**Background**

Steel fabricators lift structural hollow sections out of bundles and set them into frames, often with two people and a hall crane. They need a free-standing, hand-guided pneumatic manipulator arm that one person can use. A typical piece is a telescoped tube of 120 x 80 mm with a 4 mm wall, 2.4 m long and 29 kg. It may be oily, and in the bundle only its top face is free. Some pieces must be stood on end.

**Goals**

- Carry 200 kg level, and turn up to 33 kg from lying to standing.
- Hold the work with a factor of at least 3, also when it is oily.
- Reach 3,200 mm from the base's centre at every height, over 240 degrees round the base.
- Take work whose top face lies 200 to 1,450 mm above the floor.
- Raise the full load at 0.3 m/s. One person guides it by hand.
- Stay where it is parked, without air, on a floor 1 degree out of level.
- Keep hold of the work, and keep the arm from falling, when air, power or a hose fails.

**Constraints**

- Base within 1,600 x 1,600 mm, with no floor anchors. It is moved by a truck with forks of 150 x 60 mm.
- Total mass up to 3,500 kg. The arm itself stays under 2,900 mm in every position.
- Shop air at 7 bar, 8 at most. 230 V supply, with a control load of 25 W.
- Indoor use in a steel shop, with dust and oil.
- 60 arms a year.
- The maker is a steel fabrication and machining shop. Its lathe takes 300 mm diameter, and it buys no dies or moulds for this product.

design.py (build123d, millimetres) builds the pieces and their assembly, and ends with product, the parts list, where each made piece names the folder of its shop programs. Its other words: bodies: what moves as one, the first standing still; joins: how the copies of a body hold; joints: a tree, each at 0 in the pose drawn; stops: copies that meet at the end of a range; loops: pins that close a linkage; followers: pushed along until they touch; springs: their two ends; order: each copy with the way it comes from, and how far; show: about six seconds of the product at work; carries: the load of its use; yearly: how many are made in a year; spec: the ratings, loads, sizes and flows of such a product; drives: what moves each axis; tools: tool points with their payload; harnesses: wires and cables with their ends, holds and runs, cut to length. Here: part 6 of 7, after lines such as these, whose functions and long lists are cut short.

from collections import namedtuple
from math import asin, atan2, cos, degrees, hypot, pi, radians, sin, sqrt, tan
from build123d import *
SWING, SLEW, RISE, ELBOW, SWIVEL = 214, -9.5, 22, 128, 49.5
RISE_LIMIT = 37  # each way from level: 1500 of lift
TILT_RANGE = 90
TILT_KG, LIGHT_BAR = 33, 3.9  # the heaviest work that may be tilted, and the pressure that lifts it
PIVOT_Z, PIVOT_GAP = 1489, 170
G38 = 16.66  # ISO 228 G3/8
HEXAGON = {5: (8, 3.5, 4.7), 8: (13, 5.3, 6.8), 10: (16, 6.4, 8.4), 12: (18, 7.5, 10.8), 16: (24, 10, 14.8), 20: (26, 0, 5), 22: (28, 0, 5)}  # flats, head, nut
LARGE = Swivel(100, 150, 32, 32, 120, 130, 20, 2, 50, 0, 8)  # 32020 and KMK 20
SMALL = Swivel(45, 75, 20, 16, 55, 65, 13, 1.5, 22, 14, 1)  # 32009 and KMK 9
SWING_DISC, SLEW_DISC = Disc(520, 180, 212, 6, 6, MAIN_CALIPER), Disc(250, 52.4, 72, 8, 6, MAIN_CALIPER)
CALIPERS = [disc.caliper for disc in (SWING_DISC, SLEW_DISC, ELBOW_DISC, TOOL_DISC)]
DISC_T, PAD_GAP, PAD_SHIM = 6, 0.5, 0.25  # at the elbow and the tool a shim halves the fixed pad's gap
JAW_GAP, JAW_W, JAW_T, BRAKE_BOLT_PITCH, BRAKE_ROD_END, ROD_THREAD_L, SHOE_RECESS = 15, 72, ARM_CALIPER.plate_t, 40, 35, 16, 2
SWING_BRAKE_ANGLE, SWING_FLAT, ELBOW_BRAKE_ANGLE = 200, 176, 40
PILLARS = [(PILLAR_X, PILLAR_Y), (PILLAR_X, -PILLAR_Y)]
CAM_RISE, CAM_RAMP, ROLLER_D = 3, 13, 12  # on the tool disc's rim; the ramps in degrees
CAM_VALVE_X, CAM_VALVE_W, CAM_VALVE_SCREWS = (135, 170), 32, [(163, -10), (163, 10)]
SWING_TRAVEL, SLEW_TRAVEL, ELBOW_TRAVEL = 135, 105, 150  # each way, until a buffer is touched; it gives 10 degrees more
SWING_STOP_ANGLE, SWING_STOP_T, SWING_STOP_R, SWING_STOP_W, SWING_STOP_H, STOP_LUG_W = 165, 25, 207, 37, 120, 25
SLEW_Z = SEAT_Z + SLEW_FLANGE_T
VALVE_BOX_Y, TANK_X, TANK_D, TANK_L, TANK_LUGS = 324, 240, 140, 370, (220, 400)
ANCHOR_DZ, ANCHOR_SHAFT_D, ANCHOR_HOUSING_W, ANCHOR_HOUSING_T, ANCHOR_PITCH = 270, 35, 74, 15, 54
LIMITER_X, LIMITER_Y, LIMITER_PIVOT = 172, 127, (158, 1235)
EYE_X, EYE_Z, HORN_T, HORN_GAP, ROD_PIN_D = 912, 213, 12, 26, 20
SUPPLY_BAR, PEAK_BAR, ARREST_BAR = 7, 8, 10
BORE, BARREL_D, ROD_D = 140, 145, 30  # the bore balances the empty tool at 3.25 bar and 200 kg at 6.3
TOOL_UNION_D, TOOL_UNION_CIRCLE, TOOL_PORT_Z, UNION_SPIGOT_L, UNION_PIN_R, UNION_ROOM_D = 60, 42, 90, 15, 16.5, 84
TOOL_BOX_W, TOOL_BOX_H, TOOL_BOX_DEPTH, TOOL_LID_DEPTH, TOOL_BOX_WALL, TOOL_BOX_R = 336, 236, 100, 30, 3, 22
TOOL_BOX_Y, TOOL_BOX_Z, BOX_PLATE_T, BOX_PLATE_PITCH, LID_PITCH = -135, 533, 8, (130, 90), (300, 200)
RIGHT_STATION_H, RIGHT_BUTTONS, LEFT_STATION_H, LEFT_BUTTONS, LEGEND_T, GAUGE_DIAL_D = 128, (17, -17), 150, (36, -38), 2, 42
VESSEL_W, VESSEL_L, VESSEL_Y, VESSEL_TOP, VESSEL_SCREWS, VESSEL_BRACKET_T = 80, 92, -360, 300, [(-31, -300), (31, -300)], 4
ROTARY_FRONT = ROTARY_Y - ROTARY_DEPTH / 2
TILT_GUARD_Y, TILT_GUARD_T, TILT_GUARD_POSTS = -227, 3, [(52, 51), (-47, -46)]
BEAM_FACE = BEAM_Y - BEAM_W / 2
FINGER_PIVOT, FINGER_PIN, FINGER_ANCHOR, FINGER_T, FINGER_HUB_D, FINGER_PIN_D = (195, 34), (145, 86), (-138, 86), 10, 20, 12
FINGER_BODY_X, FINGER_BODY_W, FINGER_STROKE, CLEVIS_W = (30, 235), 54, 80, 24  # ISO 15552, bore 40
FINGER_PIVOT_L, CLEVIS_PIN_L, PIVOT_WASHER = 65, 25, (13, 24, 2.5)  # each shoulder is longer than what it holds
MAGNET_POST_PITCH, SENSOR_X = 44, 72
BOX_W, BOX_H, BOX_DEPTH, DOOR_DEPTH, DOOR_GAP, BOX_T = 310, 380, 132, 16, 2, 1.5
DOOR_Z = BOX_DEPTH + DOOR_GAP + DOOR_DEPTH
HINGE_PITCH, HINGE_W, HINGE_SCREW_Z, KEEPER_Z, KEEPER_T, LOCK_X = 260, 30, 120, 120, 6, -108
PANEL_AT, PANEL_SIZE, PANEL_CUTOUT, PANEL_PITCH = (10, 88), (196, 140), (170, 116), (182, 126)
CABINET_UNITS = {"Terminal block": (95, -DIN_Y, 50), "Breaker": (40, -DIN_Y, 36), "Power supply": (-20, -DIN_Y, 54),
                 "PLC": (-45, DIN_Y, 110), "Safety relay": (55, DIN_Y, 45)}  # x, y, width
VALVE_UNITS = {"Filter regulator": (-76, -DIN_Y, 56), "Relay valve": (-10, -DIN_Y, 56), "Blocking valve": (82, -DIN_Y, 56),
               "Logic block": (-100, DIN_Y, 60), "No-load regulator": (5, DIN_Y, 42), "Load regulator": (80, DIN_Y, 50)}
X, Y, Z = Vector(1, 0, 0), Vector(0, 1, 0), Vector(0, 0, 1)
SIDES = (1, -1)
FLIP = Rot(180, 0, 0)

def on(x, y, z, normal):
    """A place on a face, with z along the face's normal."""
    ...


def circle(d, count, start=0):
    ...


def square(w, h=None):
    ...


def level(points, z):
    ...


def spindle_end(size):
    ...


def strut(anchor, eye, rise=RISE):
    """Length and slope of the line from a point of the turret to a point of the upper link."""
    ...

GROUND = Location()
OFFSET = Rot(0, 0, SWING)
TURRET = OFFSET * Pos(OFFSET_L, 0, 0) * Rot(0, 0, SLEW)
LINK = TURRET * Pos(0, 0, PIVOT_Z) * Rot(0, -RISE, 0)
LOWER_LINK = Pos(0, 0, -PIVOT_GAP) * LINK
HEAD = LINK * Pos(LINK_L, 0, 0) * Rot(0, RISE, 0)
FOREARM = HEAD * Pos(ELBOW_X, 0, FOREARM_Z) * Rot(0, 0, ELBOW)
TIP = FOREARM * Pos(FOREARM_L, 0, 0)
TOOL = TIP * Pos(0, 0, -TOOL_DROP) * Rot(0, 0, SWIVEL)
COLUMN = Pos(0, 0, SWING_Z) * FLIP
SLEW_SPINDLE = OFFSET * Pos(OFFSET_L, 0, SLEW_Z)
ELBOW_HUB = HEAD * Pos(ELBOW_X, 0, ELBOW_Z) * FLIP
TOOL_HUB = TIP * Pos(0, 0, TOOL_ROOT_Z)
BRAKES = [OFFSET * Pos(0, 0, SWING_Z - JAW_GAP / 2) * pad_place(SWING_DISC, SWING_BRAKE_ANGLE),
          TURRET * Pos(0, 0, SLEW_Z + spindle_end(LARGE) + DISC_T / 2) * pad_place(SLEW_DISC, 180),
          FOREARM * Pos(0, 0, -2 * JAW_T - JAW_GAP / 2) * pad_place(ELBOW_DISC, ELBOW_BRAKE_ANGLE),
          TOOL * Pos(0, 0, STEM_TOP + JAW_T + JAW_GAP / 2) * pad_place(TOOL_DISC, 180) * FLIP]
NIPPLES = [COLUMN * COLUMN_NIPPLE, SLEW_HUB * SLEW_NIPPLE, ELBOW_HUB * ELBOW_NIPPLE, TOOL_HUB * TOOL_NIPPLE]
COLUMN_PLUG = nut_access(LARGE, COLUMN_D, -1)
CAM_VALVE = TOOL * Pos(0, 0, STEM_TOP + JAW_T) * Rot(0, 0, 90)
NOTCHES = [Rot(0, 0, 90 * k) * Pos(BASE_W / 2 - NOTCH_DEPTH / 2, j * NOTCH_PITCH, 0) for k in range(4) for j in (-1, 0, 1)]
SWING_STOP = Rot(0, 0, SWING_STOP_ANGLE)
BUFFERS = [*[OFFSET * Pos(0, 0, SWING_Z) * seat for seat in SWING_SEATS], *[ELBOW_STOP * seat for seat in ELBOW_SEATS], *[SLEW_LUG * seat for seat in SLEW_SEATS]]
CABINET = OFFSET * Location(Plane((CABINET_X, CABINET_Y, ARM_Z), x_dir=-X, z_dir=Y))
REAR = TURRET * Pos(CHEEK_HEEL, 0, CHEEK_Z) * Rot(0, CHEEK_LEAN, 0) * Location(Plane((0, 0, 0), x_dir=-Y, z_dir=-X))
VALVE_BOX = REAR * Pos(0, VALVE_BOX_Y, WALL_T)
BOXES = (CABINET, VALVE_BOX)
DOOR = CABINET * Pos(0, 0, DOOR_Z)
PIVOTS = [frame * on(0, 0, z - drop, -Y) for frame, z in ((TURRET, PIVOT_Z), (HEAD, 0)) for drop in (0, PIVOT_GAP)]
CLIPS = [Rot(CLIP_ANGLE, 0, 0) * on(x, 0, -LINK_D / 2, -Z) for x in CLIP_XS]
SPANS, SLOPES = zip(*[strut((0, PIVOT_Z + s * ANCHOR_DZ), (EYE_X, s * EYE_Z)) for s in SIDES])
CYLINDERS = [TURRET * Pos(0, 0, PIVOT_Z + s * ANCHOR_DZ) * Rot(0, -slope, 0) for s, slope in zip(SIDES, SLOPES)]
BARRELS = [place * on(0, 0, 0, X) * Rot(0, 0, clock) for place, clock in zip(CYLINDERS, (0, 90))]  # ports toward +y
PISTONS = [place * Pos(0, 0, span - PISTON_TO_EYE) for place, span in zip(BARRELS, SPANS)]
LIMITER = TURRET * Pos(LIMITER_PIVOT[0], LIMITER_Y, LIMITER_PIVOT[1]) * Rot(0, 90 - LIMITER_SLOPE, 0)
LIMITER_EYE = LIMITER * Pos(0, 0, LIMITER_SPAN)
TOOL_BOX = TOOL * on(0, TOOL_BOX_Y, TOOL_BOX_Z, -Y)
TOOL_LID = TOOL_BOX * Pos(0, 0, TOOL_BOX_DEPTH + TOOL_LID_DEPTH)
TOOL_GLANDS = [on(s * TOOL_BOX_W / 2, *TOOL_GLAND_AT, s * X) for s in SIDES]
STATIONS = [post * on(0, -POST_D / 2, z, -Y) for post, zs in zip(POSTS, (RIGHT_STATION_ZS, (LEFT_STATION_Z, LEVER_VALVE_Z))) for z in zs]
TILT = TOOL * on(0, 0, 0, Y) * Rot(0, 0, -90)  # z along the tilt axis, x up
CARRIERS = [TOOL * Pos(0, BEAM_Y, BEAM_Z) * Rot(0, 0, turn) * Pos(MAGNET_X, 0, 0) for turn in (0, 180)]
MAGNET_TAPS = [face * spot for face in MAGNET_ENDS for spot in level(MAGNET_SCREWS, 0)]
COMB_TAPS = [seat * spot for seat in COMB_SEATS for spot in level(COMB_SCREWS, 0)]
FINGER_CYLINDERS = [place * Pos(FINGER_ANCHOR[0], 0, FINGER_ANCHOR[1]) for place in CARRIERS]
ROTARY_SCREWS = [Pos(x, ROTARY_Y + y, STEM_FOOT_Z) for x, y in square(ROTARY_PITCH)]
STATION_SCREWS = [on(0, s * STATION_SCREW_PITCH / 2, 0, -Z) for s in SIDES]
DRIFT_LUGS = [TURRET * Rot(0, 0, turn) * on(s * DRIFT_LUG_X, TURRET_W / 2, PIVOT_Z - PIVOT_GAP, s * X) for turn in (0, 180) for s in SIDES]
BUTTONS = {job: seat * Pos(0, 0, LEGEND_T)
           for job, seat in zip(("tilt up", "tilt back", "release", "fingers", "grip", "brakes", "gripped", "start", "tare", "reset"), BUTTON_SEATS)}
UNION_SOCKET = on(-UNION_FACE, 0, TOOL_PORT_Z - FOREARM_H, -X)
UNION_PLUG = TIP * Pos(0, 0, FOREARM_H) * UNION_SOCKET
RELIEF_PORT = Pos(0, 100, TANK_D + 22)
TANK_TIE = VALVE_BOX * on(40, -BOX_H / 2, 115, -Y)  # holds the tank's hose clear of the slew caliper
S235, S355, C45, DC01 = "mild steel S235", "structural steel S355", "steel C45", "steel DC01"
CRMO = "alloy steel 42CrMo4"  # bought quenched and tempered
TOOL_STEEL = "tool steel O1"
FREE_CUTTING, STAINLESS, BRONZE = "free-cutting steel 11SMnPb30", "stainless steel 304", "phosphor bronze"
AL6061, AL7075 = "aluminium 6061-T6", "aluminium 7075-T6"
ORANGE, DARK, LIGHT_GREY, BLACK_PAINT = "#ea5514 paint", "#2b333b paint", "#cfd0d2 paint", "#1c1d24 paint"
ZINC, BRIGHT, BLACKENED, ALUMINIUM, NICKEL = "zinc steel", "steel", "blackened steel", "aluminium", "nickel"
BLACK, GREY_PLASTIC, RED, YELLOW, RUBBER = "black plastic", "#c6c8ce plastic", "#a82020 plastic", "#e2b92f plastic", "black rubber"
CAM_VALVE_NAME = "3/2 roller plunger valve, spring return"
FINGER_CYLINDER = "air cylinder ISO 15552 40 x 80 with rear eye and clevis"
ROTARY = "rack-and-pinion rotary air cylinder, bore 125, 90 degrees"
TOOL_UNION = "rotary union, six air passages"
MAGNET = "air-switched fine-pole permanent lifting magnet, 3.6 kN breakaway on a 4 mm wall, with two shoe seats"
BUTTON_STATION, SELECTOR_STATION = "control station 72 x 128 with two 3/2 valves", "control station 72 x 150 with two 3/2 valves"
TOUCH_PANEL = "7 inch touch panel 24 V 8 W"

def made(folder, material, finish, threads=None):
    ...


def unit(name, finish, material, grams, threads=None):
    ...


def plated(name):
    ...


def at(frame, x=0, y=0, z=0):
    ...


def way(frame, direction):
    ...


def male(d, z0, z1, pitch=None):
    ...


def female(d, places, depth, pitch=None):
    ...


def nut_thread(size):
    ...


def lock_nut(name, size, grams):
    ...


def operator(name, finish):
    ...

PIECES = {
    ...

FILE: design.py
    "Tail plate": made("tail_plate", S355, ORANGE),
    "Top plate": made("top_plate", S235, ZINC),
    "Top plate screw": plated("ISO10642 M6x16"),
    "Quick exhaust": unit("quick-exhaust valve G3/8", BLACK, "PA6", 50, male(G38, 0, -10)),
    "Tip cap": made("tip_cap", S355, ORANGE),
    "Tip plate": made("tip_plate", S355, ORANGE),
    "Tip gusset": made("tip_gusset", S355, ORANGE),
    "Tool hub": made("tool_hub", AL7075, ALUMINIUM),
    "Hub screw": plated("ISO7380 M8x45"),
    "Hub nut": {"bought": "ISO7040 M8"},
    "Tool disc": made("tool_disc", S355, ZINC),
    "Tool disc screw": plated("ISO10642 M5x16"),
    "Tool spindle": made("tool_spindle", CRMO, BRIGHT, nut_thread(SMALL)),
    "Tool cone": unit("tapered roller bearing 32009 X", BRIGHT, "steel", 230),
    "Tool cup": unit("tapered roller bearing 32009 X", BRIGHT, "steel", 110),
    "Tool seal": unit("shaft seal 55 x 75 x 12", RUBBER, "rubber NBR", 35),
    "Tool sleeve": made("tool_sleeve", C45, BRIGHT),
    "Tool lock nut": lock_nut("KMK 9", SMALL, 120),
    "Tool union stator": unit(TOOL_UNION, "brass", "brass", 750, female(6, level(circle(TOOL_UNION_CIRCLE, 3), 0), 12) + female(22, [UNION_SOCKET], 10)),
    "Tool union rotor": unit(TOOL_UNION, BRIGHT, "steel", 260),
    "Union plug": unit("multi-tube plug M22, six ways", NICKEL, "aluminium", 45, male(22, 0, -8)),
    "Tool union screw": plated("ISO7380 M6x20"),
    "Stem": made("stem", S355, ORANGE),
    "Stem flange": made("stem_flange", S355, ORANGE),
    "Stem head": made("stem_head", S355, ORANGE),
    "Stem screw": plated("ISO10642 M8x35"),
    "Cam valve": unit(CAM_VALVE_NAME, ALUMINIUM, "aluminium", 45),
    "Cam plunger": unit(CAM_VALVE_NAME, BRIGHT, "steel", 16),
    "Cam valve screw": plated("ISO4762 M4x25"),
    "Stem ear": made("stem_ear", S355, ORANGE),
    "Brake strut": made("brake_strut", S235, ZINC),
    "Strut screw": plated("ISO4762 M6x20"),
    "Box stub": made("box_stub", S235, ORANGE),
    "Box plate": made("box_plate", S235, ORANGE),
    "Stem foot": made("stem_foot", S355, ORANGE),
    "Stem gusset": made("stem_gusset", S355, ORANGE),
    "Hanger": made("hanger", S355, ORANGE),
    "Tilt eye": made("tilt_eye", S355, ORANGE),
    "Rotary cylinder": unit(ROTARY, ALUMINIUM, "aluminium", 17000, female(12, ROTARY_SCREWS, 28) + female(10, [on(x, ROTARY_FRONT, z, -Y) for x, z in TILT_GUARD_POSTS], 20)),
    "Rotary shaft": unit(ROTARY, BRIGHT, "steel", 4500, female(10, [Pos(0, 0, BEAM_FACE - 1)], 26)),
    "Rotary screw": plated("ISO4762 M12x40"),
    "Level switch": unit("clip-on pneumatic cylinder proximity valve, 3/2", BLACK, "PA6", 50),
    "Tilt key": unit("parallel key DIN 6885 A 10 x 8 x 45", BRIGHT, "steel", 27),
    "Guard post": made("guard_post", FREE_CUTTING, ZINC, male(10, 0, -16)),
    "Tilt guard": made("tilt_guard", DC01, ZINC),
    "Guard bolt": {"bought": "ISO4017 M10x20"},
    "Tilt hub": made("tilt_hub", S355, ZINC),
    "Cradle": made("cradle", S355, ZINC),
    "Beam": made("beam", S355, ZINC),
    "Carrier side": made("carrier_side", S355, ZINC),
    "Carrier web": made("carrier_web", S355, ZINC),
    "Carrier knob": unit("star knob 30 with steel stud M8 x 70", BLACK, "steel", 42, male(8, 0, -70)),
    "Carrier nut": {"bought": "ISO7040 M8"},
    "Magnet post": made("magnet_post", C45, ZINC, male(10, 0, -24)),
    "Magnet bolt": {"bought": "ISO4017 M10x20"},
    "Magnet plate": made("magnet_plate", S235, ZINC),
    "Magnet": unit(MAGNET, "#6d685f paint", "steel", 6400, female(10, level(circle(MAGNET_POST_PITCH, 2), 0), 20) + female(5, MAGNET_TAPS, 10) + female(5, COMB_TAPS, 12)),
    "Magnet cover": unit(MAGNET, "#e0ac3a paint", "aluminium", 150),
    "Magnet screw": plated("ISO7380 M5x12"),
    "Grip comb": made("grip_comb", TOOL_STEEL, BLACKENED),
    "Comb screw, thread lock": plated("ISO7380 M5x12"),
    "Part sensor": unit("3/2 plunger valve with probe, M12 neck", YELLOW, "aluminium", 130, male(12, 0, -14)),
    "Finger": made("finger", S355, ZINC),
    "Finger hub": made("finger_hub", BRONZE, "bronze"),
    "Finger cylinder": unit(FINGER_CYLINDER, ALUMINIUM, "aluminium", 950),
    "Finger rod": unit(FINGER_CYLINDER, BRIGHT, "steel", 380),
    "Finger pivot": unit("shoulder screw ISO 7379 12 x 65", ZINC, "steel", 82, male(10, -FINGER_PIVOT_L, -FINGER_PIVOT_L - 16)),
    "Pivot washer": {"bought": "ISO7089 M12"},
    "Pivot shim": unit("shim ring DIN 988 12 x 18 x 1", BRIGHT, "steel", 1.1),
    "Clevis pin": unit("shoulder screw ISO 7379 12 x 25", ZINC, "steel", 47, male(10, -CLEVIS_PIN_L, -CLEVIS_PIN_L - 16)),
    "Finger nut": {"bought": "ISO7040 M10"},
    "Finger guard": made("finger_guard", DC01, ZINC),
    "Finger guard screw": plated("ISO7380 M5x8"),
    "Work tube": {**unit("telescoped steel tube 120 x 80, the work", "#4b4d5a paint", "steel", 29000), "prop": True},
    "Front clamp plate": made("front_clamp_plate", S235, ORANGE),
    "Back clamp plate": made("back_clamp_plate", S235, ORANGE),
    "Clamp screw": plated("ISO4762 M8x85"),
    "Handle arm": made("handle_arm", S235, ORANGE),
    "Handle plate": made("handle_plate", S235, ORANGE),
    "Vessel bracket": made("vessel_bracket", S235, ORANGE),
    "Reserve vessel": unit("in-line air reserve 0.25 l with non-return valve in its inlet, 10 bar", ALUMINIUM, "aluminium", 800, female(6, level(VESSEL_SCREWS, 0), 14)),
    "Vessel screw": plated("ISO4762 M6x16"),
    "Pipe clamp": unit("pipe clamp half DIN 3015, 26.9", ALUMINIUM, "aluminium", 65),
    "Pipe clamp screw": plated("ISO4762 M6x50"),
    "Handlebar": made("handlebar", S235, ORANGE),
    "Right post": made("right_post", S235, ORANGE),
    "Left post": made("left_post", S235, ORANGE),
    "Top strap": made("top_strap", S235, ORANGE),
    "Foot strap": made("foot_strap", S235, ORANGE),
    "Grip": unit("self-adhesive foam grip tape, 3 mm, wound", RUBBER, "foam", 30),
    "Button station": unit(BUTTON_STATION, BLACK, "PC", 160, female(5, STATION_SCREWS, 16)),
    "Button station lid": unit(BUTTON_STATION, GREY_PLASTIC, "PC", 70, female(22, [Pos(0, y, 0) for y in RIGHT_BUTTONS], 16)),
    "Selector station": unit(SELECTOR_STATION, BLACK, "PC", 180, female(5, STATION_SCREWS, 16)),
    "Selector station lid": unit(SELECTOR_STATION, GREY_PLASTIC, "PC", 80, female(22, [Pos(0, y, 0) for y in LEFT_BUTTONS], 16)),
    "Lever valve": unit("5/3 lever valve for up and down", BLACK, "aluminium", 380, female(5, STATION_SCREWS, 16)),
    "Station screw": plated("ISO4762 M5x35"),
    "Legend": unit("legend holder for a 22 mm operator", BLACK, "ABS", 3),
    "White button": operator("push button, white", "white plastic"),
    "Black button": operator("push button, black", BLACK),
    "Red button": operator("push button, red", RED),
    "Yellow button": operator("push button, yellow", YELLOW),
    "Green button": operator("push button with indicator, green", "#2f8f55 plastic"),
    "Blue button": operator("push button, blue", "#2f78d0 plastic"),
    "Brake selector": operator("selector, two positions", BLACK),
    "Tool box": unit("junction box 336 x 236 x 100 with its openings", GREY_PLASTIC, "ABS", 850, female(6, level(square(*LID_PITCH), TOOL_BOX_DEPTH), 18) + female(25, TOOL_GLANDS, TOOL_BOX_WALL)),
    "Tool box lid": unit("junction box lid 336 x 236 x 30 with its openings", GREY_PLASTIC, "ABS", 400),
    "Valve bank": unit("manifold with eight air-piloted valves and their logic elements", ALUMINIUM, "aluminium", 1100),
    "Tool box screw": plated("ISO4762 M6x25"),
    "Lid screw": plated("ISO4762 M6x30"),
    "Conduit gland": unit("conduit gland M25", BLACK, "PA6", 20, male(25, 0, -10)),
    "Gauge": unit("panel pressure gauge 50, 0 to 10 bar", BLACK, "ABS", 70, male(22, 0, -14)),
    "Gauge dial": unit("panel pressure gauge 50, 0 to 10 bar", "white plastic", "ABS", 5),
    "Panel nut": unit("panel nut M22 x 1.5", BLACK, "PA6", 3, female(22, [FLIP], 5)),
    "Cabinet": made("cabinet", DC01, LIGHT_GREY),
    "Cabinet door": made("cabinet_door", DC01, LIGHT_GREY),
    "Valve box": made("valve_box", DC01, LIGHT_GREY),
    "Valve box door": made("valve_box_door", DC01, LIGHT_GREY),
    "Lock keeper": made("lock_keeper", S235, LIGHT_GREY),
    "Door seal": unit("self-adhesive EPDM T-profile door seal, as a frame", "#8d9096 plastic", "rubber EPDM", 42),
    "Box screw": plated("ISO4762 M6x10"),
    "Type plate": unit("self-adhesive type plate 80 x 48", GREY_PLASTIC, "ABS", 4),
    "Tilt plate": unit("self-adhesive plate 80 x 48 with the walls and steels that may be tilted", YELLOW, "ABS", 4),
    "Door hinge": unit("weld-on concealed door hinge", LIGHT_GREY, S235, 70, female(5, [on(0, 0, HINGE_SCREW_Z - DOOR_Z + BOX_T, X)], 9)),
    "Hinge screw": plated("ISO7380 M5x10"),
    "Door lock": unit("screw-action cabinet latch", BLACK, "zinc", 60, male(6, KEEPER_Z + KEEPER_T - DOOR_Z, KEEPER_Z + KEEPER_T - DOOR_Z - 8)),
    "DIN rail": unit("top-hat rail EN 60715 35 x 7.5, 280 long", ZINC, "steel", 95),
    "Rail screw": plated("ISO7380 M6x10"),
    "Terminal block": unit("rail-clip terminal block, 8 ways, 2.5 mm2, with earth foot", GREY_PLASTIC, "PA6", 120),
    "Breaker": unit("rail-clip circuit breaker C2, two poles, 230 V", "white plastic", "PA6", 220),
    "Power supply": unit("rail-clip power supply 230 V to 24 V 2.5 A", GREY_PLASTIC, "PC", 200),
    "PLC": unit("rail-clip compact PLC 24 V 6 W with analogue input and output and two relay outputs", "dark grey plastic", "PC", 320),
    "Safety relay": unit("rail-clip safety relay 24 V 2 W with monitored manual reset", YELLOW, "PC", 190),
    "Filter regulator": unit("rail-clip filter-regulator with non-return and lockable dump valve, 10 bar", ALUMINIUM, "aluminium", 480),
    "Relay valve": unit("rail-clip piloted precision relay with overload valve", ALUMINIUM, "aluminium", 640),
    "Blocking valve": unit("rail-clip blocking valve 24 V 2 W with pressure sensor", BLACK, "aluminium", 420),
    "Logic block": unit("rail-clip air logic block: stop valve 24 V 2 W, load selector, brake valve, three sequence valves, timer, two pressure switches; "
                        f"tilt interlock sealed at {LIGHT_BAR} bar", ALUMINIUM, "aluminium", 680),
    "No-load regulator": unit("rail-clip precision regulator 0 to 6 bar", ALUMINIUM, "aluminium", 300),
    "Load regulator": unit("rail-clip electronic pilot regulator 24 V 3 W, 0 to 7 bar", GREY_PLASTIC, "aluminium", 350),
    "Touch panel": unit(TOUCH_PANEL, "#45454f plastic", "PC", 520, female(4, [on(x, y, 0, -Z) for x, y in square(*PANEL_PITCH)], 8)),
    "Screen": unit(TOUCH_PANEL, "#b9cdf2 plastic", "glass", 80),
    "Panel screw": plated("ISO4762 M4x8"),
    "Isolator plate": unit("isolator front plate 66", YELLOW, "PC", 25),
    "Isolator handle": unit("isolator handle, padlockable", RED, "PC", 35, male(22, 0, -22)),
    "Isolator switch": unit("isolator switch, two poles, 230 V 16 A", BLACK, "PA6", 110, female(22, [GROUND], 16)),
    "Stop button": operator("emergency stop button 40", RED),
    "Contact block": unit("contact block 24 V 2 A on its collar", BLACK, "PA6", 30, female(22, [GROUND], 16)),
    "Cable entry": unit("cable entry housing with gland M20", GREY_PLASTIC, "PA6", 70, male(20, 0, -10)),
    "Cabinet gland": unit("cable gland M20", GREY_PLASTIC, "PA6", 12, male(20, 0, -10)),
    "Gland nut": unit("gland nut M20 x 1.5", GREY_PLASTIC, "PA6", 3, female(20, [FLIP], 5)),
    "Tank": unit("certified air tank 5 l, 11 bar", ORANGE, "steel", 4100, female(8, [on(0, y - sum(TANK_LUGS) / 2, 0, -Z) for y in TANK_LUGS], 13) + female(G38, [RELIEF_PORT], 13)),
    "Relief valve": unit("safety relief valve G3/8, 10 bar", "brass", "brass", 85, male(G38, 0, -10)),
    "Tank screw": plated("ISO4762 M8x16"),
    "Hose grommet": unit("grommet 18 for a 10 mm hose", RUBBER, "rubber EPDM", 2),
    "Conduit grommet": unit("conduit grommet NW16", RUBBER, "rubber EPDM", 3),
    "Wall grommet": unit("long grommet 18 for a 10 mm hose", RUBBER, "rubber EPDM", 3),
    "Union grommet": unit("open grommet 50", RUBBER, "rubber EPDM", 9),
    "Signal grommet": unit("open grommet 24", RUBBER, "rubber EPDM", 4),
    "Tip grommet": unit("grommet 34 for a 14 mm bundle", RUBBER, "rubber EPDM", 12),
    "Hose clip": unit("hose clip 13 with M6 stud", BLACK, "PA6", 6, male(6, 0, -7)),
    "Cable clip": unit("cable clip 7 with M6 stud", BLACK, "PA6", 5, male(6, 0, -7)),
    "Distributor": unit("air distributor block, six lines, with multi-tube connectors", ALUMINIUM, "aluminium", 320),
    "Distributor screw": plated("ISO4762 M6x30"),
    "Earth stud": unit("weld-on earth stud M5", "copper", S235, 3, male(5, 2, 12)),
    "Earth nut": unit("nut M5 with captive toothed washer", ZINC, "steel", 1.5, female(5, [FLIP], HEXAGON[5][2])),
    "Tie mount": unit("self-adhesive cable tie mount 25", "white plastic", "PA6", 1.5),
}

# Screws and studs in tapped holes go in with medium-strength thread locker, and the threads of air fittings with sealant
BODIES, JOINS = {"frame": []}, []


def copies(name, count=1, batch=0):
    """The names of count copies of a piece, in the given batch of that many."""
    return [f"{name}-{batch * count + k + 1}" for k in range(count)]


def put(body, names, frame=GROUND, *moves, **joins):
    """A step of the order. The copies become part of body; moves lead from their place outward; each join names what they are joined to."""
    names = [names] if isinstance(names, str) else names
    if body:
        BODIES.setdefault(body, []).extend(names)
    for kind, others in joins.items():
        JOINS.extend([name, other, kind] for name in names for other in ([others] if isinstance(others, str) else others))
    if len(moves) == 1:
        return {"put": names, "from": way(frame, moves[0].normalized()), "travel": moves[0].length}
    return {"put": names, **({"path": [way(frame, move) for move in moves]} if moves else {})}


def group(name, steps, frame=GROUND, *moves):
    """Builds steps aside, then puts them in as one."""
    return [{"group": name, "steps": steps}, put(None, "@" + name, frame, *moves)]


def pair(first, second, frame, *moves):
    """The two parts of a bought unit, put in together."""
    return put(None, first["put"] + second["put"], frame, *moves)


def bearing(kind, k, inner, outer, housing, frame, move, **joins):
    return pair(put(inner, f"{kind} inner ring-{k}", **joins), put(outer, f"{kind} outer ring-{k}", press=housing), frame, move)


def hub_steps(size, k, inner, outer, hub, frame):
    """A hub is fitted with its greased bearings and seals on the bench, and slides over its spindle later."""
    cones, cups, seals = (copies(f"{size} {part}", 2, k) for part in ("cone", "cup", "seal"))
    return [step for cone, cup, seal, s in zip(cones, cups, seals, (-1, 1)) for step in (
        pair(put(inner, cone), put(outer, cup, press=hub), frame, Z * 200 * s), put(outer, seal, frame, Z * 200 * s, press=hub))]


def nipple_step(k, body):
    return put(body, f"Grease nipple-{k + 1}", NIPPLES[k], Z * 20)


def lock_steps(size, k, body, frame, *moves):
    return [put(body, copies(f"{size} {part}", 1, k), frame, *moves) for part in ("sleeve", "lock nut")]


def brake_parts(k, part, count=1):
    """Swing and slew have the main caliper, elbow and tool the smaller one."""
    return copies(f"Main brake {part}" if k < 2 else f"Brake {part}", count, k % 2)


def brake_cylinder_steps(k, body):
    """The shoe centres the cylinder on its bore before the screws are tightened."""
    rod, frame = f"{BRAKE_NAMES[k]} rod", BRAKES[k]
    bench = [pair(put(body, brake_parts(k, "cylinder")), put(rod, brake_parts(k, "rod")), frame), put(rod, brake_parts(k, "shoe"), frame, Z * -20)]
    return [*group(f"{BRAKE_NAMES[k]} cylinder", bench, frame, Z * 40), put(body, brake_parts(k, "screw", 4), frame, Z * 130)]


def brake_jaw_steps(k, body, *shims):
    frame = BRAKES[k]
    jaw = [put(body, brake_parts(k, "jaw")), *[put(body, part, frame, Z * 20) for part in (*shims, *brake_parts(k, "pad"), *brake_parts(k, "spacer"))]]
    return [*group(f"{BRAKE_NAMES[k]} jaw", jaw, frame, X * 100), put(body, brake_parts(k, "bolt", 2), frame, Z * 50, X * 100)]


def boss_steps(k, inner, outer):
    frame, housing = PIVOTS[k], f"Link boss-{k + 1}"
    return [bearing("Pivot", 2 * k + 1, inner, outer, housing, frame, Z * -40), put(inner, f"Middle spacer-{k + 1}", frame, Z * 200),
            bearing("Pivot", 2 * k + 2, inner, outer, housing, frame, Z * 40)]


def cap_steps(body, k, frame, s):
    return [put(body, f"Small pin cap-{k}", frame, Y * 20 * s), put(body, f"Small pin screw-{k}", frame, Y * 25 * s)]


def cylinder_steps(k, name, moves, key_way, nut_way):
    barrel, rod, frame, n = f"{name} barrel", f"{name} rod", BARRELS[k], k + 1
    piston = [put(rod, f"Piston-{n}"), put(rod, f"Piston rod-{n}", frame, Z * 50), put(rod, f"Piston seal-{n}", frame, Z * -20),
              {**put(rod, f"Guide band-{n}"), "in_place": "wound"}]
    nose = [put(barrel, f"Front cap-{n}"), put(barrel, f"Rod seal-{n}", frame, Z * 20, press=f"Front cap-{n}"),
            *group(f"{name} guide", [put(barrel, f"Nose-{n}"), put(barrel, f"Rod bush-{n}", frame, Z * 50, press=f"Nose-{n}")], frame, Z * 20),
            put(barrel, copies("Nose screw", 4, k), frame, Z * 80), put(barrel, f"O-ring-{n + 2}", frame, Z * -20)]
    bench = [put(barrel, f"Rear cap-{n}"), put(barrel, f"O-ring-{n}", frame, Z * 20), put(barrel, f"Anchor eye-{n}", frame, Z * -20),
             put(barrel, copies("Eye screw", 2, k), frame, Z * -180), put(barrel, f"Barrel-{n}", frame, Z * 30), put(barrel, copies("Tie rod", 4, k), frame, Z * 450),
             *group(f"{name} piston", piston, frame, Z * 400), *group(f"{name} nose", nose, frame, Z * 500), put(barrel, copies("Tie nut", 4, k), frame, Z * 30),
             put(barrel, [f"Safety valve-{n}", f"Vent valve-{n}"], frame, Y * 20), put(rod, f"{name.title()} bellows-1", frame, Z * 400, press=f"Piston rod-{n}"),
             put(rod, f"Rod end-{n}", frame, Z * 40)]
    steps = [*group(f"{name} cylinder", bench, CYLINDERS[k], *moves), put(barrel, f"Anchor shaft-{n}", TURRET, Y * 330), put("link", f"Rod pin-{n}", LINK, Y * 55)]
    for j, s in zip((2 * k + 1, 2 * k + 2), SIDES):
        housing = f"Anchor housing-{j}"
        steps += [*group(f"anchor bearing {j}", [put("turret", housing), bearing("Anchor", j, barrel, "turret", housing, TURRET, Y * -20 * s, press=f"Anchor shaft-{n}")], TURRET, Y * 40 * s),
                  put("turret", copies("Anchor screw", 4, j - 1), TURRET, Y * 40 * s), put("turret", copies("Anchor nut", 4, j - 1), TURRET, Y * -40 * s, *nut_way),
                  *cap_steps("link", j, LINK, s)]
    return [*steps, put(barrel, f"Eye set screw-{n}", CYLINDERS[k], *key_way)]


def carrier_steps(k, name):
    frame, n, sides, webs = CARRIERS[k], k + 1, copies("Carrier side", 2, k), copies("Carrier web", 3, k)
    magnet = [put("cradle", [f"Magnet-{n}", *copies("Magnet cover", 2, k)]),
              *[put("cradle", copies("Magnet screw", 3, 2 * k + j), frame, Y * -20 * s) for j, s in enumerate(SIDES)],
              *[put("cradle", copies(part, count, 2 * k + j), frame, X * 20 * s) for j, s in enumerate(SIDES) for part, count in (("Grip comb", 1), ("Comb screw, thread lock", 2))],
              put("cradle", f"Magnet plate-{n}", frame, Z * 20), put("cradle", copies("Magnet post", 2, k), frame, Z * 40), put("cradle", f"Part sensor-{n}", frame, Z * 130)]
    steps = [put("cradle", sides[0]), put("cradle", webs, frame, Y * -20, weld=sides), put("cradle", sides[1], frame, Y * -20),
             *group(f"{name} magnet", magnet, frame, Z * -100), put("cradle", copies("Magnet bolt", 2, k), frame, Z * 22, X * -180),
             *group(f"{name} finger", [put(f"{name} finger", f"Finger-{n}"), put(f"{name} finger", f"Finger hub-{n}", frame, Y * 40, press=f"Finger-{n}")], frame, X * 120),
             pair(put(f"{name} finger barrel", f"Finger cylinder-{n}"), put(f"{name} finger rod", f"Finger rod-{n}"), frame, Z * 80),
             *[put("cradle", copies(part, 2, k), frame, Y * 90) for part in ("Pivot washer", "Finger pivot")],
             *[put("cradle", copies(part, 2, k), frame, Y * -25) for part in ("Pivot shim", "Finger nut")],
             put(f"{name} finger rod", f"Clevis pin-{n}", frame, Y * 60), put(f"{name} finger rod", f"Finger nut-{n + 4}", frame, Y * -30)]
    return [*group(f"{name} carrier", steps, frame, X * 240), put("cradle", f"Carrier knob-{n}", TOOL, Y * -80), put("cradle", f"Carrier nut-{n}", TOOL, Y * 20)]


def box_steps(k, body, name, units, fittings=()):
    frame, rails = BOXES[k], copies("DIN rail", 2, k)
    return [*group(name.lower(), [put(body, f"{name}-1"), put(body, f"Lock keeper-{k + 1}", frame, Z * 30, weld=f"{name}-1"), *fittings], frame, Z * 100),
            put(body, copies("Box screw", 2, k), frame, Z * 160), put(body, rails, frame, Z * 160), put(body, copies("Rail screw", 4, k), frame, Z * 160),
            *[put(body, f"{part}-1", frame, Z * 160, clamp=rails[y < 0]) for part, (_, y, _) in units.items()]]


def door_steps(k, body, name, fittings=()):
    frame, door = BOXES[k], f"{name} door-1"
    return [put(body, f"Door seal-{k + 1}", frame, Z * 20, glue=f"{name}-1"),
            *group(f"{name.lower()} door", [put(body, door), put(body, copies("Door hinge", 2, k), frame, Z * -30, weld=door), *fittings], frame, Z * 80),
            put(body, copies("Hinge screw", 2, k), frame, X * 14), put(body, f"Door lock-{k + 1}", frame, Z * 50)]


def button_steps(body, job, copy):
    return [put(body, f"Legend-{list(BUTTONS).index(job) + 1}", BUTTONS[job], Z * 10), put(body, copy, BUTTONS[job], Z * 20)]


BRAKE_NAMES = ("swing brake", "slew brake", "elbow brake", "tool brake")
CHEEKS = ["Left cheek-1", "Right cheek-1"]

BASE_STEPS = [
    *group("skid", [put("frame", "Lower slab-1"), put("frame", copies("Slab lug", 12), GROUND, Z * 50, weld="Lower slab-1"),
                    put("frame", ["Middle rib-1", *copies("Side rib", 2)], GROUND, Z * -30, weld=["Lower slab-1", "Skid plate-1"]),
                    *[put("frame", cap, GROUND, Y * 30 * s, weld="Middle rib-1") for cap, s in zip(copies("Rib cap", 2), SIDES)],
                    put("frame", "Skid plate-1", GROUND, Z * -30),
                    *[put("frame", copies(part, 4), GROUND, Z * -130) for part in ("Leveller nut", "Leveller")]]),
    put("frame", copies("Slab spacer", 12), GROUND, Z * 30),
    *group("upper slab", [put("frame", "Upper slab-1"), put("frame", copies("Slab lug", 12, 1), GROUND, Z * 70, weld="Upper slab-1")], GROUND, Z * 50),
    put("frame", copies("Slab washer", 12), GROUND, Z * 60), put("frame", copies("Slab bolt", 12), GROUND, Z * 130),
    *[put("frame", copies("Slab nut", 3, k), NOTCHES[3 * k], Z * -20, X * 60) for k in range(4)],
    *group("column", [
        put("frame", "Foot plate-1"), put("frame", "Column-1", GROUND, Z * 30, weld="Foot plate-1"),
        put("frame", copies("Column gusset", 4), GROUND, Z * 220, weld=["Foot plate-1", "Column-1"]), put("frame", "Swing stop-1", SWING_STOP, X * 40, weld="Column-1"),
        *hub_steps("Main", 0, "offset", "frame", "Column-1", COLUMN), nipple_step(0, "frame"),
        put("frame", "Swing disc-1", GROUND, Z * 30), put("frame", copies("Disc screw", 6), GROUND, Z * 30),
        *group("swing spindle", [put("offset", "Swing spindle-1"), put("offset", "Main collar-1", GROUND, Z * -160)], GROUND, Z * 200),
        *lock_steps("Main", 0, "offset", COLUMN, Z * 150), put("frame", "Column plug-1", COLUMN * COLUMN_PLUG, Z * 30),
        *group("centre tube", [put("frame", "Stay-1"), put("frame", "Centre tube-1", GROUND, Z * 20, weld="Stay-1"),
                               put("frame", "Earth stud-3", COLUMN, Z * 20, weld="Stay-1"), put("frame", "Earth nut-3", COLUMN, Z * 20)], COLUMN, Z * 380),
        put("frame", copies("Stay screw", 4), COLUMN, Z * 100), put("frame", "Air inlet-1", GROUND, X * -60), put("frame", "Mains inlet-1", GROUND, Y * 60)], GROUND, Z * 50),
    *[put("frame", copies(part, 8), GROUND, Z * 70) for part in ("Foot washer", "Foot screw")]]

OFFSET_STEPS = [
    *group("offset arm", [
        put("offset", "Root plate-1"), put("offset", "Offset tube-1", OFFSET, X * 30, weld=["Root plate-1", "End plate-1"]), put("offset", "End plate-1", OFFSET, X * 30),
        put("offset", "Sole plate-1", OFFSET, Z * -30, weld="Root plate-1"), put("offset", copies("Root gusset", 2), OFFSET, Z * 400, weld=["Root plate-1", "Sole plate-1"]),
        put("offset", "Seat plate-1", OFFSET, X * 30, weld="End plate-1"), put("offset", copies("Seat gusset", 2), OFFSET, Z * -220, weld=["End plate-1", "Seat plate-1"]),
        put("offset", copies("Saddle", 2), OFFSET, Y * 80, weld="Offset tube-1"),
        put("offset", "Slew stop-1", OFFSET, Z * 40, weld=["Offset tube-1", "End plate-1"]), put("offset", copies("Cable clip", 2), OFFSET, Z * -60),
        *group("swing flange", [put("offset", "Swing flange-1"), put("offset", "Swing brake plate-1", BRAKES[0], X * 60, weld="Swing flange-1"),
                                *[put("offset", f"Stop buffer-{k + 1}", BUFFERS[k], Z * 40) for k in (0, 1)],
                                put("offset", "Sole dowel-1", GROUND, Z * 40, press="Swing flange-1")], GROUND, Z * -60),
        put("offset", copies("Sole bolt", 4, 2), OFFSET, Z * 70), *brake_cylinder_steps(0, "offset")], OFFSET, Z * 150),
    put("offset", copies("Sole bolt", 8), OFFSET, Z * 70), *brake_jaw_steps(0, "offset"), put("offset", copies("Drum post", 4), OFFSET, Z * 120),
    put("offset", "Drum base-1", OFFSET, Z * 320), put("offset", copies("Drum screw", 4), OFFSET, Z * 40),
    put("frame", "Stator bush-1", OFFSET, Z * 60, press="Centre tube-1"),
    pair(put("offset", "Slip ring rotor-1"), put("frame", "Slip ring stator-1", press="Stator bush-1"), OFFSET, Z * 340),
    put("offset", copies("Rotor screw", 4), OFFSET, Z * 270), put("frame", "Stator screw-1", OFFSET, X * -170),
    *group("stop bracket", [put("offset", "Stop bracket-1"), put("offset", "Stop post-1", OFFSET, Z * -20), put("offset", "Stop post screw-1", OFFSET, Z * 40)], OFFSET, Z * 150),
    put("offset", copies("Stop screw", 2), OFFSET, Z * 30),
    *group("slew spindle", [put("offset", "Slew spindle-1"), put("offset", "Main collar-2", OFFSET, Z * 160)], OFFSET, Z * 60),
    *[put("offset", copies(part, 8), OFFSET, Z * 90) for part in ("Slew washer", "Slew bolt")], put("offset", copies("Slew nut", 8), OFFSET, Z * -230, X * 300)]

TURRET_STEPS = [
    *group("turret", [
        put("turret", "Slew hub-1"), put("turret", "Turret floor-1", TURRET, Z * 30, weld="Slew hub-1"), put("turret", CHEEKS, TURRET, Z * 30, weld="Turret floor-1"),
        *[put("turret", f"Cheek doubler-{k + 1}", TURRET, Y * -60 * s, X * 250, weld=CHEEKS[k]) for k, s in enumerate(SIDES)],
        put("turret", "Rear wall-1", REAR, Z * 30, weld=CHEEKS),
        *[put("turret", copies("Drift lug", 2, k), TURRET, Y * 30 * s, weld=CHEEKS[k]) for k, s in enumerate(SIDES)],
        put("turret", "Limiter bracket-1", TURRET, Y * 30, weld=CHEEKS[0]), put("turret", "Limiter back-1", TURRET, X * 90, weld=[CHEEKS[0], "Limiter bracket-1"]),
        put("turret", "Limiter ear-1", TURRET, X * 90, weld="Limiter back-1"),
        put("turret", "Slew lug-1", TURRET, X * 120, weld="Slew hub-1"), *[put("turret", f"Stop buffer-{k + 1}", BUFFERS[k], Z * 40) for k in (4, 5)],
        *hub_steps("Main", 1, "offset", "turret", "Slew hub-1", TURRET), nipple_step(1, "turret")], TURRET, Z * 170),
    *lock_steps("Main", 1, "offset", TURRET, Z * 60, X * 200),
    {**put("offset", "Slew disc-1", TURRET, Y * 19, X * 260), "turn": {"at": at(TURRET, 0, -95, SLEW_Z + spindle_end(LARGE)), "axis": way(TURRET, X), "angle": 36}},
    put("turret", copies("Brake pillar", 2), TURRET, Z * 50, X * 100, Z * 850),
    *group("slew brake", [put("slew caliper", "Slew brake plate-1"), put("slew caliper", copies("Guide bush", 2), TURRET, Z * 40, press="Slew brake plate-1"),
                          *brake_cylinder_steps(1, "slew caliper")], TURRET, Z * 2, X * 130, Z * 850),
    put("turret", copies("Guide pin", 2), TURRET, Z * 50, X * 100, Z * 850),
    put("turret", "Torque fork-1", TURRET, Y * -60, X * 200), put("turret", copies("Torque screw", 2), TURRET, Y * 30),
    *group("slew union", [pair(put("offset", "Slew union stator-1"), put("turret", "Slew union rotor-1"), TURRET), put("turret", "Torque rod-1", TURRET, Y * 20)],
           TURRET, Z * 65, X * 50, Y * -40, X * 200),
    put("offset", copies("Slew union screw", SLEW_DISC.screws), TURRET, Z * 80), *brake_jaw_steps(1, "slew caliper"),
    *group("drum", [put("offset", "Drum shell-1"), put("offset", "Drum lid-1", OFFSET, Z * 20, weld="Drum shell-1")], OFFSET, Z * 300),
    put("offset", copies("Drum lid screw", 3), OFFSET, Z * 30), put("offset", "Drum gland-1", OFFSET, Z * 60)]

LINK_STEPS = [
    *group("lower link", [
        put("lower link", copies("Link rail", 2)), put("lower link", ["Link boss-2", "Link boss-4"], LINK, Y * 220, weld=copies("Link rail", 2)),
        *boss_steps(1, "turret", "lower link"), *boss_steps(3, "head", "lower link")], TURRET, Z * 560),
    *group("upper link", [
        put("link", "Link tube-1"), put("link", ["Link boss-1", "Link boss-3"], LINK, Y * 180, weld="Link tube-1"),
        *[put("link", copies("Link horn", 2, k), LINK, Z * 30 * s, weld="Link tube-1") for k, s in enumerate(SIDES)],
        put("link", "Limiter boss-1", LINK, Y * 130, weld="Link tube-1"), put("link", "Limiter stud-1", LINK, Y * 60, press="Limiter boss-1"),
        *boss_steps(0, "turret", "link"), *boss_steps(2, "head", "link"),
        put("link", copies("Conduit clip", 3), LINK * CLIPS[0], Z * 20)], TURRET, Z * 420),
    put("turret", copies("Turret spacer", 2, 1), TURRET, Z * 520), put("turret", copies("Turret spacer", 2), TURRET, Z * 350),
    put("turret", copies("Turret pin", 2), TURRET, Y * 320),
    *[step for k, s in enumerate(SIDES) for step in (put("turret", f"Drift plate-{k + 1}", TURRET, Y * 30 * s),
                                                     put("turret", [f"Pin screw-{k + 1}", f"Pin screw-{k + 3}", f"Drift plate screw-{k + 1}"], TURRET, Y * 40 * s))],
    *[put("turret", f"Drift {part}-{k + 1}", place, Z * 60) for k, place in enumerate(DRIFT_LUGS) for part in ("nut", "screw")],
    *group("head", [
        put("head", "Elbow hub-1"), *[put("head", collar, HEAD, Z * -130, weld=["Elbow hub-1", "Head wall-1"]) for collar in copies("Head collar", 2)],
        put("head", "Head wall-1", HEAD, X * -30), *[put("head", side, HEAD, Y * 30 * s, weld="Head wall-1") for side, s in zip(copies("Head side", 2), SIDES)],
        put("head", "Elbow stop-1", HEAD, Z * 40, weld=["Head wall-1", "Head side-2"]),
        *hub_steps("Elbow", 0, "forearm", "head", "Elbow hub-1", ELBOW_HUB), nipple_step(2, "head"),
        put("head", "Elbow disc-1", HEAD, Z * 30), put("head", copies("Disc screw", 6, 1), HEAD, Z * 30),
        *[put("head", f"Stop buffer-{k + 1}", BUFFERS[k], Z * 14) for k in (2, 3)]], HEAD, X * 150),
    put("head", copies("Head shim", 2), HEAD, X * -100), put("head", copies("Head shim", 2, 1), HEAD, Z * -100), put("head", copies("Head pin", 2), HEAD, Y * 250),
    *[step for k, s in enumerate(SIDES) for step in (put("head", [f"Large pin cap-{k + 1}", f"Large pin cap-{k + 3}"], HEAD, Y * 20 * s),
                                                     put("head", [f"Pin screw-{k + 5}", f"Pin screw-{k + 7}"], HEAD, Y * 40 * s))],
    *cylinder_steps(1, "lower", (Z * -70, X * 220, Z * -100), (Z * -70, X * 220, Z * -100), (Z * -70, X * 220)),
    *cylinder_steps(0, "upper", (Z * 150,), (Z * -25, X * -200), (Z * 150,)),
    put("limiter block", "Limiter block-1", TURRET, X * 100), put("limiter block", "Limiter pin-1", TURRET, Y * 60),
    put("limiter rod", "Limiter eye-1", LIMITER, Y * 40), *cap_steps("link", 5, LINK, 1),
    put("limiter block", "Limiter buffer-1", LIMITER, Z * 20, Y * 60, rests="Limiter block-1"),
    *[put("limiter rod", nut, LIMITER, Y * 60) for nut in copies("Limiter nut", 3)], put("limiter rod", "Limiter rod-1", LIMITER, Z * -330),
    *[put("limiter rod", part, LIMITER, Z * -80) for part in ("Limiter buffer-2", "Limiter nut-4", "Limiter nut-5")]]

FOREARM_STEPS = [
    *group("forearm", [
        put("forearm", "Root boss-1"), put("forearm", "Forearm tube-1", FOREARM, X * 60, weld="Root boss-1"),
        put("forearm", "Tail plate-1", FOREARM, Z * -40, weld=["Root boss-1", "Forearm tube-1"]), put("forearm", "Root pad-1", FOREARM, Z * -40, weld="Root boss-1"),
        put("forearm", "Exhaust pad-1", FOREARM, Z * 30, weld="Forearm tube-1"),
        put("forearm", "Tip cap-1", FOREARM, X * 30, weld="Forearm tube-1"), put("forearm", "Tip plate-1", FOREARM, Z * 30, weld="Tip cap-1"),
        *[put("forearm", gusset, FOREARM, Y * 60 * s, weld=["Tip plate-1", "Tip cap-1"]) for gusset, s in zip(copies("Tip gusset", 2), SIDES)],
        *group("elbow spindle", [put("forearm", "Elbow spindle-1", press="Root boss-1"), put("forearm", "Window liner-1", FOREARM, X * 40, press="Elbow spindle-1")], FOREARM, Z * -170),
        put("forearm", "Elbow collar-1", FOREARM, Z * -170), *brake_cylinder_steps(2, "forearm"), put("forearm", "Tip grommet-1", FOREARM, X * 30)], FOREARM, Z * 200),
    *lock_steps("Elbow", 0, "forearm", ELBOW_HUB, Z * 60), *brake_jaw_steps(2, "forearm", "Pad shim-1"),
    *group("elbow union", [pair(put("forearm", "Elbow union rotor-1"), put("head", "Elbow union stator-1"), HEAD), put("head", "Elbow torque rod-1", HEAD, X * -20)], HEAD, Z * -60),
    put("head", "Stop plate-1", HEAD, Y * 30), put("head", copies("Stop plate screw", 2), HEAD, Y * 30)]

HANDLE_STEPS = [
    put("tool", "Handlebar-1"), put("tool", copies("Top strap", 2), TOOL, Y * 30, weld="Handlebar-1"),
    *[put("tool", name, TOOL, Y * 60, weld=[f"Top strap-{k}", f"Foot strap-{k}"]) for k, name in ((1, "Right post-1"), (2, "Left post-1"))],
    put("tool", copies("Foot strap", 2), TOOL, Z * -30, weld="Handlebar-1"), {**put("tool", copies("Grip", 2), glue="Handlebar-1"), "in_place": "wound"},
    *group("upper station", [put("tool", ["Button station-1", "Button station lid-1"]), *button_steps("tool", "tilt up", "White button-1"),
                             *button_steps("tool", "tilt back", "Black button-1")], STATIONS[0], X * -90),
    *group("lower station", [put("tool", ["Button station-2", "Button station lid-2"]), *button_steps("tool", "release", "Red button-1"),
                             *button_steps("tool", "fingers", "Yellow button-1")], STATIONS[1], X * -90),
    *group("selector station", [put("tool", ["Selector station-1", "Selector station lid-1"]), *button_steps("tool", "grip", "Green button-1"),
                                *button_steps("tool", "brakes", "Brake selector-1")], STATIONS[2], X * 90),
    put("tool", "Lever valve-1", STATIONS[3], X * 90), *[put("tool", copies("Station screw", 2, k), place, Z * -40) for k, place in enumerate(STATIONS)]]

TOOL_STEPS = [
    put("tool", "Stem flange-1"), put("tool", "Stem-1", TOOL, Z * -30, weld=["Stem flange-1", "Stem foot-1"]),
    put("tool", "Stem foot-1", TOOL, Z * -30), put("tool", "Stem gusset-1", TOOL, Y * 160, weld=["Stem-1", "Stem foot-1"]),
    put("tool", "Hanger-1", TOOL, Z * -30, weld="Stem foot-1"), put("tool", "Tilt eye-1", TOOL, Y * 50, weld="Hanger-1"),
    put("tool", "Stem ear-1", TOOL, X * -130, weld="Stem-1"), put("tool", "Box stub-1", TOOL, Y * -80, weld="Stem-1"), put("tool", "Box plate-1", TOOL, Y * -30, weld="Box stub-1"),
    put("tool", "Hose clip-1", TOOL, X * -30), put("tool", "Tool spindle-1", TOOL, Z * 30),
    *group("stem head", [put("tool", "Stem head-1"), *brake_cylinder_steps(3, "tool")], TOOL, Z * 200), put("tool", copies("Stem screw", 4), TOOL, Z * 150),
    put("tool", "Brake strut-1", TOOL, Y * 40), *[put("tool", screw, TOOL, Z * 30 * s) for screw, s in zip(copies("Strut screw", 2), SIDES)],
    *group("tool hub", [put("forearm", "Tool hub-1"), *hub_steps("Tool", 0, "tool", "forearm", "Tool hub-1", TOOL), nipple_step(3, "forearm"),
                        put("forearm", "Tool disc-1", TOOL, Z * -30), put("forearm", copies("Tool disc screw", 4), TOOL, Z * -30)], TOOL, Z * 120),
    *lock_steps("Tool", 0, "tool", TOOL, Z * 110), pair(put("forearm", "Tool union stator-1"), put("tool", "Tool union rotor-1"), TOOL, Z * 100),
    put("forearm", "Union plug-1", UNION_PLUG, Z * 40), *brake_jaw_steps(3, "tool", "Pad shim-2"),
    pair(put("tool", "Cam valve-1"), put("cam plunger", "Cam plunger-1"), CAM_VALVE, X * 70), put("tool", copies("Cam valve screw", 2), TOOL, Z * 40),
    pair(put("tool", "Rotary cylinder-1"), put("cradle", "Rotary shaft-1"), TOOL, Y * -340), put("tool", copies("Rotary screw", 4), TOOL, Z * 60, Y * -300),
    put("tool", "Level switch-1", TOOL, Y * 30, clamp="Rotary cylinder-1"),
    bearing("Pivot", 9, "cradle", "tool", "Tilt eye-1", TOOL, Y * 100), put("cradle", "Tilt key-1", TOOL, Z * 30),
    *group("beam", [put("cradle", "Cradle-1"), put("cradle", "Tilt hub-1", TOOL, Y * -30, weld="Cradle-1"), put("cradle", "Beam-1", TOOL, Y * 30, weld="Cradle-1"),
                    put("cradle", "Distributor-1", TOOL, Y * -30), put("cradle", copies("Distributor screw", 2), TOOL, Y * -50)], TOOL, Y * 80),
    put("cradle", "Large pin cap-5", TOOL, Y * 60), put("cradle", "Pin screw-9", TOOL, Y * 80), *carrier_steps(0, "right"), *carrier_steps(1, "left"),
    *group("handle arm", [put("tool", "Handle arm-1"), put("tool", "Front clamp plate-1", TOOL, Y * 30, weld="Handle arm-1"),
                          put("tool", "Handle plate-1", TOOL, Y * -30, weld="Handle arm-1"), put("tool", "Vessel bracket-1", TOOL, Z * -30, weld="Handle arm-1"),
                          put("tool", "Reserve vessel-1", TOOL, Z * -30), put("tool", copies("Vessel screw", 2), TOOL, Z * 130)], TOOL, Y * -120),
    put("tool", "Back clamp plate-1", TOOL, Y * 40), put("tool", copies("Clamp screw", 4), TOOL, Y * 100),
    put("tool", "Tool box-1", TOOL_BOX, Z * 20, Y * 300), put("tool", "Valve bank-1", TOOL_BOX, Z * 120), put("tool", copies("Tool box screw", 4), TOOL_BOX, Z * 120),
    *[put("tool", gland, TOOL, X * 30 * s) for gland, s in zip(copies("Conduit gland", 2), SIDES)],
    put("tool", ["Pipe clamp-1", "Pipe clamp-3"], TOOL, Y * -30), *group("handle", HANDLE_STEPS, TOOL, Y * -120),
    put("tool", ["Pipe clamp-2", "Pipe clamp-4"], TOOL, Y * -30, clamp="Handlebar-1"), put("tool", copies("Pipe clamp screw", 4), TOOL, Y * -60),
    put("tool", copies("Guard post", 2), TOOL, Y * -60), put("tool", "Tilt guard-1", TOOL, Y * -40), put("tool", copies("Guard bolt", 2), TOOL, Y * -40)]

CONTROL_STEPS = [
    put("turret", "Tank-1", REAR, Z * 50), put("turret", "Relief valve-1", REAR, Z * 30), put("turret", copies("Tank screw", 2), REAR, Z * -30),
    *box_steps(1, "turret", "Valve box", VALVE_UNITS, [put("turret", "Hose grommet-1", VALVE_BOX, Y * 20), put("turret", "Hose grommet-2", VALVE_BOX, Y * -20),
                                                       put("turret", "Tie mount-5", TANK_TIE, Z * 20, glue="Valve box-1")]),
    put("turret", ["Conduit grommet-1", "Wall grommet-1", "Union grommet-1"], VALVE_BOX, Z * 150), put("offset", "Signal grommet-1", OFFSET, Z * 30),
    *box_steps(0, "offset", "Cabinet", CABINET_UNITS, [put("offset", "Earth stud-2", CABINET, Z * 150, weld="Cabinet-1"), put("offset", "Earth nut-2", CABINET, Z * 150),
                                                       put("offset", "Stop button-1", CABINET, Y * 30), put("offset", "Contact block-4", CABINET, Y * -20, Z * 100),
                                                       put("offset", ["Cable entry-1", "Cabinet gland-1"], CABINET, Y * -30), put("offset", copies("Gland nut", 2), CABINET, Y * 15, Z * 100),
                                                       put("offset", copies("Tie mount", 2), CABINET, Z * 150, glue="Cabinet-1")])]

COVER_STEPS = [
    *door_steps(0, "offset", "Cabinet", [
        put("offset", "Earth stud-1", DOOR, Z * -30, weld="Cabinet door-1"), put("offset", "Earth nut-1", DOOR, Z * -30),
        put("offset", "Type plate-1", DOOR, Z * 20, glue="Cabinet door-1"),
        pair(put("offset", "Touch panel-1"), put("offset", "Screen-1", glue="Touch panel-1"), DOOR, Z * 50), put("offset", copies("Panel screw", 4), DOOR, Z * -50),
        put("offset", "Isolator plate-1", DOOR, Z * 20), put("offset", "Isolator handle-1", DOOR, Z * 40), put("offset", "Isolator switch-1", DOOR, Z * -40),
        *button_steps("offset", "start", "Green button-3"), *button_steps("offset", "tare", "Yellow button-2"), *button_steps("offset", "reset", "Blue button-1"),
        put("offset", copies("Contact block", 3), DOOR, Z * -40), put("offset", copies("Tie mount", 2, 1), DOOR, Z * -50, glue="Cabinet door-1")]),
    *door_steps(1, "turret", "Valve box"),
    *group("tool box lid", [put("tool", "Tool box lid-1"), put("tool", "Tilt plate-1", TOOL_LID, Z * 20, glue="Tool box lid-1"), *button_steps("tool", "gripped", "Green button-2"),
                            pair(put("tool", "Gauge-1"), put("tool", "Gauge dial-1", glue="Gauge-1"), TOOL_LID, Z * 30),
                            put("tool", copies("Panel nut", 2), TOOL_LID, Z * -40)], TOOL_LID, Z * 60),
    put("tool", copies("Lid screw", 4), TOOL_LID, Z * 50),
    *group("elbow cover", [put("head", "Elbow cover-1"), put("head", "Cover floor-1", HEAD, Z * -30, weld="Elbow cover-1"),
                           *[put("head", nut, HEAD, Y * -10 * s, X * -60, press="Elbow cover-1") for nut, s in zip(copies("Cover nut", 2), SIDES)]], HEAD, Z * -20, X * 300),
    *[put("head", screw, HEAD, Y * 30 * s) for screw, s in zip(copies("Cover screw", 2), SIDES)], put("head", copies("Cover front screw", 2), HEAD, X * 30),
    *[put("cradle", copies(part, count, 2 * k + j), frame, Y * 50 * s)
      for k, frame in enumerate(CARRIERS) for j, s in enumerate(SIDES) for part, count in (("Finger guard", 1), ("Finger guard screw", 2))],
    put("forearm", "Quick exhaust-1", FOREARM, Z * 30), put("forearm", "Top plate-1", FOREARM, Z * 30), put("forearm", copies("Top plate screw", 2), FOREARM, Z * 30)]

ORDER = [*BASE_STEPS, *OFFSET_STEPS, *TURRET_STEPS, *LINK_STEPS, *FOREARM_STEPS, *group("tool", TOOL_STEPS, TOOL, Z * -160),
         put("forearm", copies("Hub screw", 8) + copies("Tool union screw", 3), TIP, Z * 60),
         *[put("forearm", nut, TIP * Rot(0, 0, 22.5 + 45 * k), Z * -101.6, X * 200) for k, nut in enumerate(copies("Hub nut", 8))],
         *CONTROL_STEPS, *COVER_STEPS, put("cradle", "Work tube-1", TOOL, Z * -60, magnet=copies("Magnet", 2))]


def hinge(name, base, moves, frame, axis, limits=None):
    return {"name": name, "type": "hinge", "on": base, "moves": moves, "at": at(frame), "axis": way(frame, axis), **({"range": limits} if limits else {})}


def slide(name, base, moves, frame, axis, limits):
    return {**hinge(name, base, moves, frame, axis, limits), "type": "slide"}


def loop(first, second, frame):
    return {"between": [first, second], "at": at(frame), "axis": way(frame, Y)}


def strut_ranges(anchor, eye):
    """How far a strut lengthens and swings over the whole lift."""
    now, low, high = (strut(anchor, eye, rise) for rise in (RISE, -RISE_LIMIT, RISE_LIMIT))
    return [sorted((low[k] - now[k], high[k] - now[k])) for k in (0, 1)]


def rating(bore, rod=0, lever=1):
    """What a piston gives at the rated and at the highest supply pressure, less 4% for its seals."""
    area = pi / 4 * (bore**2 - rod**2)
    return {word: round(0.96 * area * bar / 10 * lever) for word, bar in (("rated", SUPPLY_BAR), ("peak", PEAK_BAR))}


def lifted(angle):
    """The lower cylinder's stroke that raises the links by so many degrees."""
    now, then = (strut((0, PIVOT_Z - ANCHOR_DZ), (EYE_X, -EYE_Z), rise)[0] for rise in (RISE, RISE + angle))
    return {"lower stroke": then - now}


SWING_RANGE = [(SWING_STOP_ANGLE - SWING - SWING_BRAKE_ANGLE) % 360 - 180 - s * SWING_TRAVEL for s in SIDES]
LIFT_RANGE, ELBOW_RANGE = [-RISE_LIMIT - RISE, RISE_LIMIT - RISE], [-ELBOW_TRAVEL - ELBOW, ELBOW_TRAVEL - ELBOW]
SLEW_RANGE = [-SLEW_TRAVEL - SLEW, SLEW_TRAVEL - SLEW]
LIMITER_TRAVEL = strut_ranges(LIMITER_PIVOT, (LIMITER_X, 0))[0]
# The operator pushes the four upright axes round, and their air brakes park them. The cam valve frees the tilt once the tool has been turned.
JOINTS = [hinge("swing", "frame", "offset", COLUMN, -Z, SWING_RANGE), hinge("slew", "offset", "turret", SLEW_SPINDLE, Z, SLEW_RANGE),
          hinge("lift", "turret", "link", LINK, -Y, LIFT_RANGE), hinge("head pivot", "link", "head", HEAD, Y, LIFT_RANGE),
          hinge("lower pivot", "turret", "lower link", LOWER_LINK, -Y, LIFT_RANGE),
          hinge("elbow", "head", "forearm", ELBOW_HUB, -Z, ELBOW_RANGE),
          {**hinge("tool swivel", "forearm", "tool", TOOL_HUB, Z), "after": {"elbow": -60}},  # the 2.4 m tube turns all round only away from the turret
          slide("cam valve", "tool", "cam plunger", CAM_VALVE * Pos(CAM_VALVE_X[0], 0, JAW_GAP / 2), X, [0, CAM_RISE]),
          {**hinge("tilt", "tool", "cradle", TILT, Z, [0, TILT_RANGE]), "after": {"tool swivel": -SWIVEL}},
          hinge("limiter swivel", "turret", "limiter block", LIMITER, -Y), slide("limiter", "limiter block", "limiter rod", LIMITER, Z, LIMITER_TRAVEL)]
LOOPS = [loop("lower link", "head", HEAD * Pos(0, 0, -PIVOT_GAP)), loop("limiter rod", "link", LIMITER_EYE)]
STOPS = [{"joint": joint, "at": limit, "between": between} for joint, limits, pairs in (
    ("swing", SWING_RANGE, (["Stop buffer-2", "Swing stop-1"], ["Stop buffer-1", "Swing stop-1"])),
    ("slew", SLEW_RANGE, (["Stop buffer-6", "Slew stop-1"], ["Stop buffer-5", "Slew stop-1"])),
    ("lift", LIFT_RANGE, (["Limiter nut-3", "Limiter buffer-1"], ["Limiter buffer-2", "Limiter block-1"])),
    ("elbow", ELBOW_RANGE, (["Brake spacer-1", "Stop buffer-3"], ["Brake spacer-1", "Stop buffer-4"]))) for limit, between in zip(limits, pairs)]
FOLLOWERS = [{"joint": "cam valve", "between": ["Cam plunger-1", "Tool disc-1"], "toward": -1}]
DRIVES = [{"joint": "tilt", "by": ["Rotary cylinder-1", "Rotary shaft-1"], **rating(125, lever=0.04), "speed": 30}]  # a pinion of 40 mm radius

# The upper cylinder pulls with its ring area, the lower one pushes with its whole bore. The full load rises at 0.3 m/s.
# Trapped air holds the load: the blocking valve shuts without power, and each cylinder's safety valve when a hose breaks.
# If the load is lost, safety and vent valves shut at 0.5 m/s. The air behind the pistons, at up to 10 bar, then stops the arm within 0.5 m; from above 22 degrees
# the limiter's washers take the rest, 100 J at most.
for k, (name, s, rod) in enumerate((("upper", 1, ROD_D), ("lower", -1, 0))):
    stroke, swing = strut_ranges((0, PIVOT_Z + s * ANCHOR_DZ), (EYE_X, s * EYE_Z))
    JOINTS += [hinge(f"{name} anchor", "turret", f"{name} barrel", CYLINDERS[k], -Y, swing), slide(f"{name} stroke", f"{name} barrel", f"{name} rod", PISTONS[k], Z, stroke)]
    LOOPS.append(loop(f"{name} rod", "link", CYLINDERS[k] * Pos(SPANS[k], 0, 0)))
    DRIVES.append({"joint": f"{name} stroke", "by": [f"Barrel-{k + 1}", f"Piston-{k + 1}"], **rating(BORE, rod), "speed": 65})

# The end fingers turn down by 69 degrees. They stay 100 above the pole faces, so they serve other work than the tube
for k, name in enumerate(("right finger", "left finger")):
    JOINTS += [hinge(name, "cradle", name, CARRIERS[k] * Pos(FINGER_PIVOT[0], 0, FINGER_PIVOT[1]), Y),
               hinge(f"{name} anchor", "cradle", f"{name} barrel", FINGER_CYLINDERS[k], Y),
               slide(f"{name} stroke", f"{name} barrel", f"{name} rod", FINGER_CYLINDERS[k], X, [0, FINGER_STROKE])]
    LOOPS.append(loop(f"{name} rod", name, CARRIERS[k] * Pos(FINGER_PIN[0], 0, FINGER_PIN[1])))
    DRIVES.append({"joint": f"{name} stroke", "by": [f"Finger cylinder-{k + 1}", f"Finger rod-{k + 1}"], **rating(40), "speed": 110})

# The brakes are drawn freed. When the slew's shoe has met the disc, it lifts its own caliper until the fixed pad bears too; freed, the caliper drops back.
JOINTS.append({**slide("slew caliper", "turret", "slew caliper", BRAKES[1] * Pos(*PILLARS[0], JAW_GAP), Z, [0, PAD_GAP]), "holds_by": "load"})
for k, (name, body) in enumerate(zip(BRAKE_NAMES, ("offset", "slew caliper", "forearm", "tool"))):
    JOINTS.append(slide(name, body, f"{name} rod", BRAKES[k], -Z, [0, PAD_GAP]))
    DRIVES.append({"joint": name, "by": brake_parts(k, "cylinder") + brake_parts(k, "rod"), "rated": CALIPERS[k].clamp, "peak": CALIPERS[k].clamp, "speed": 10})
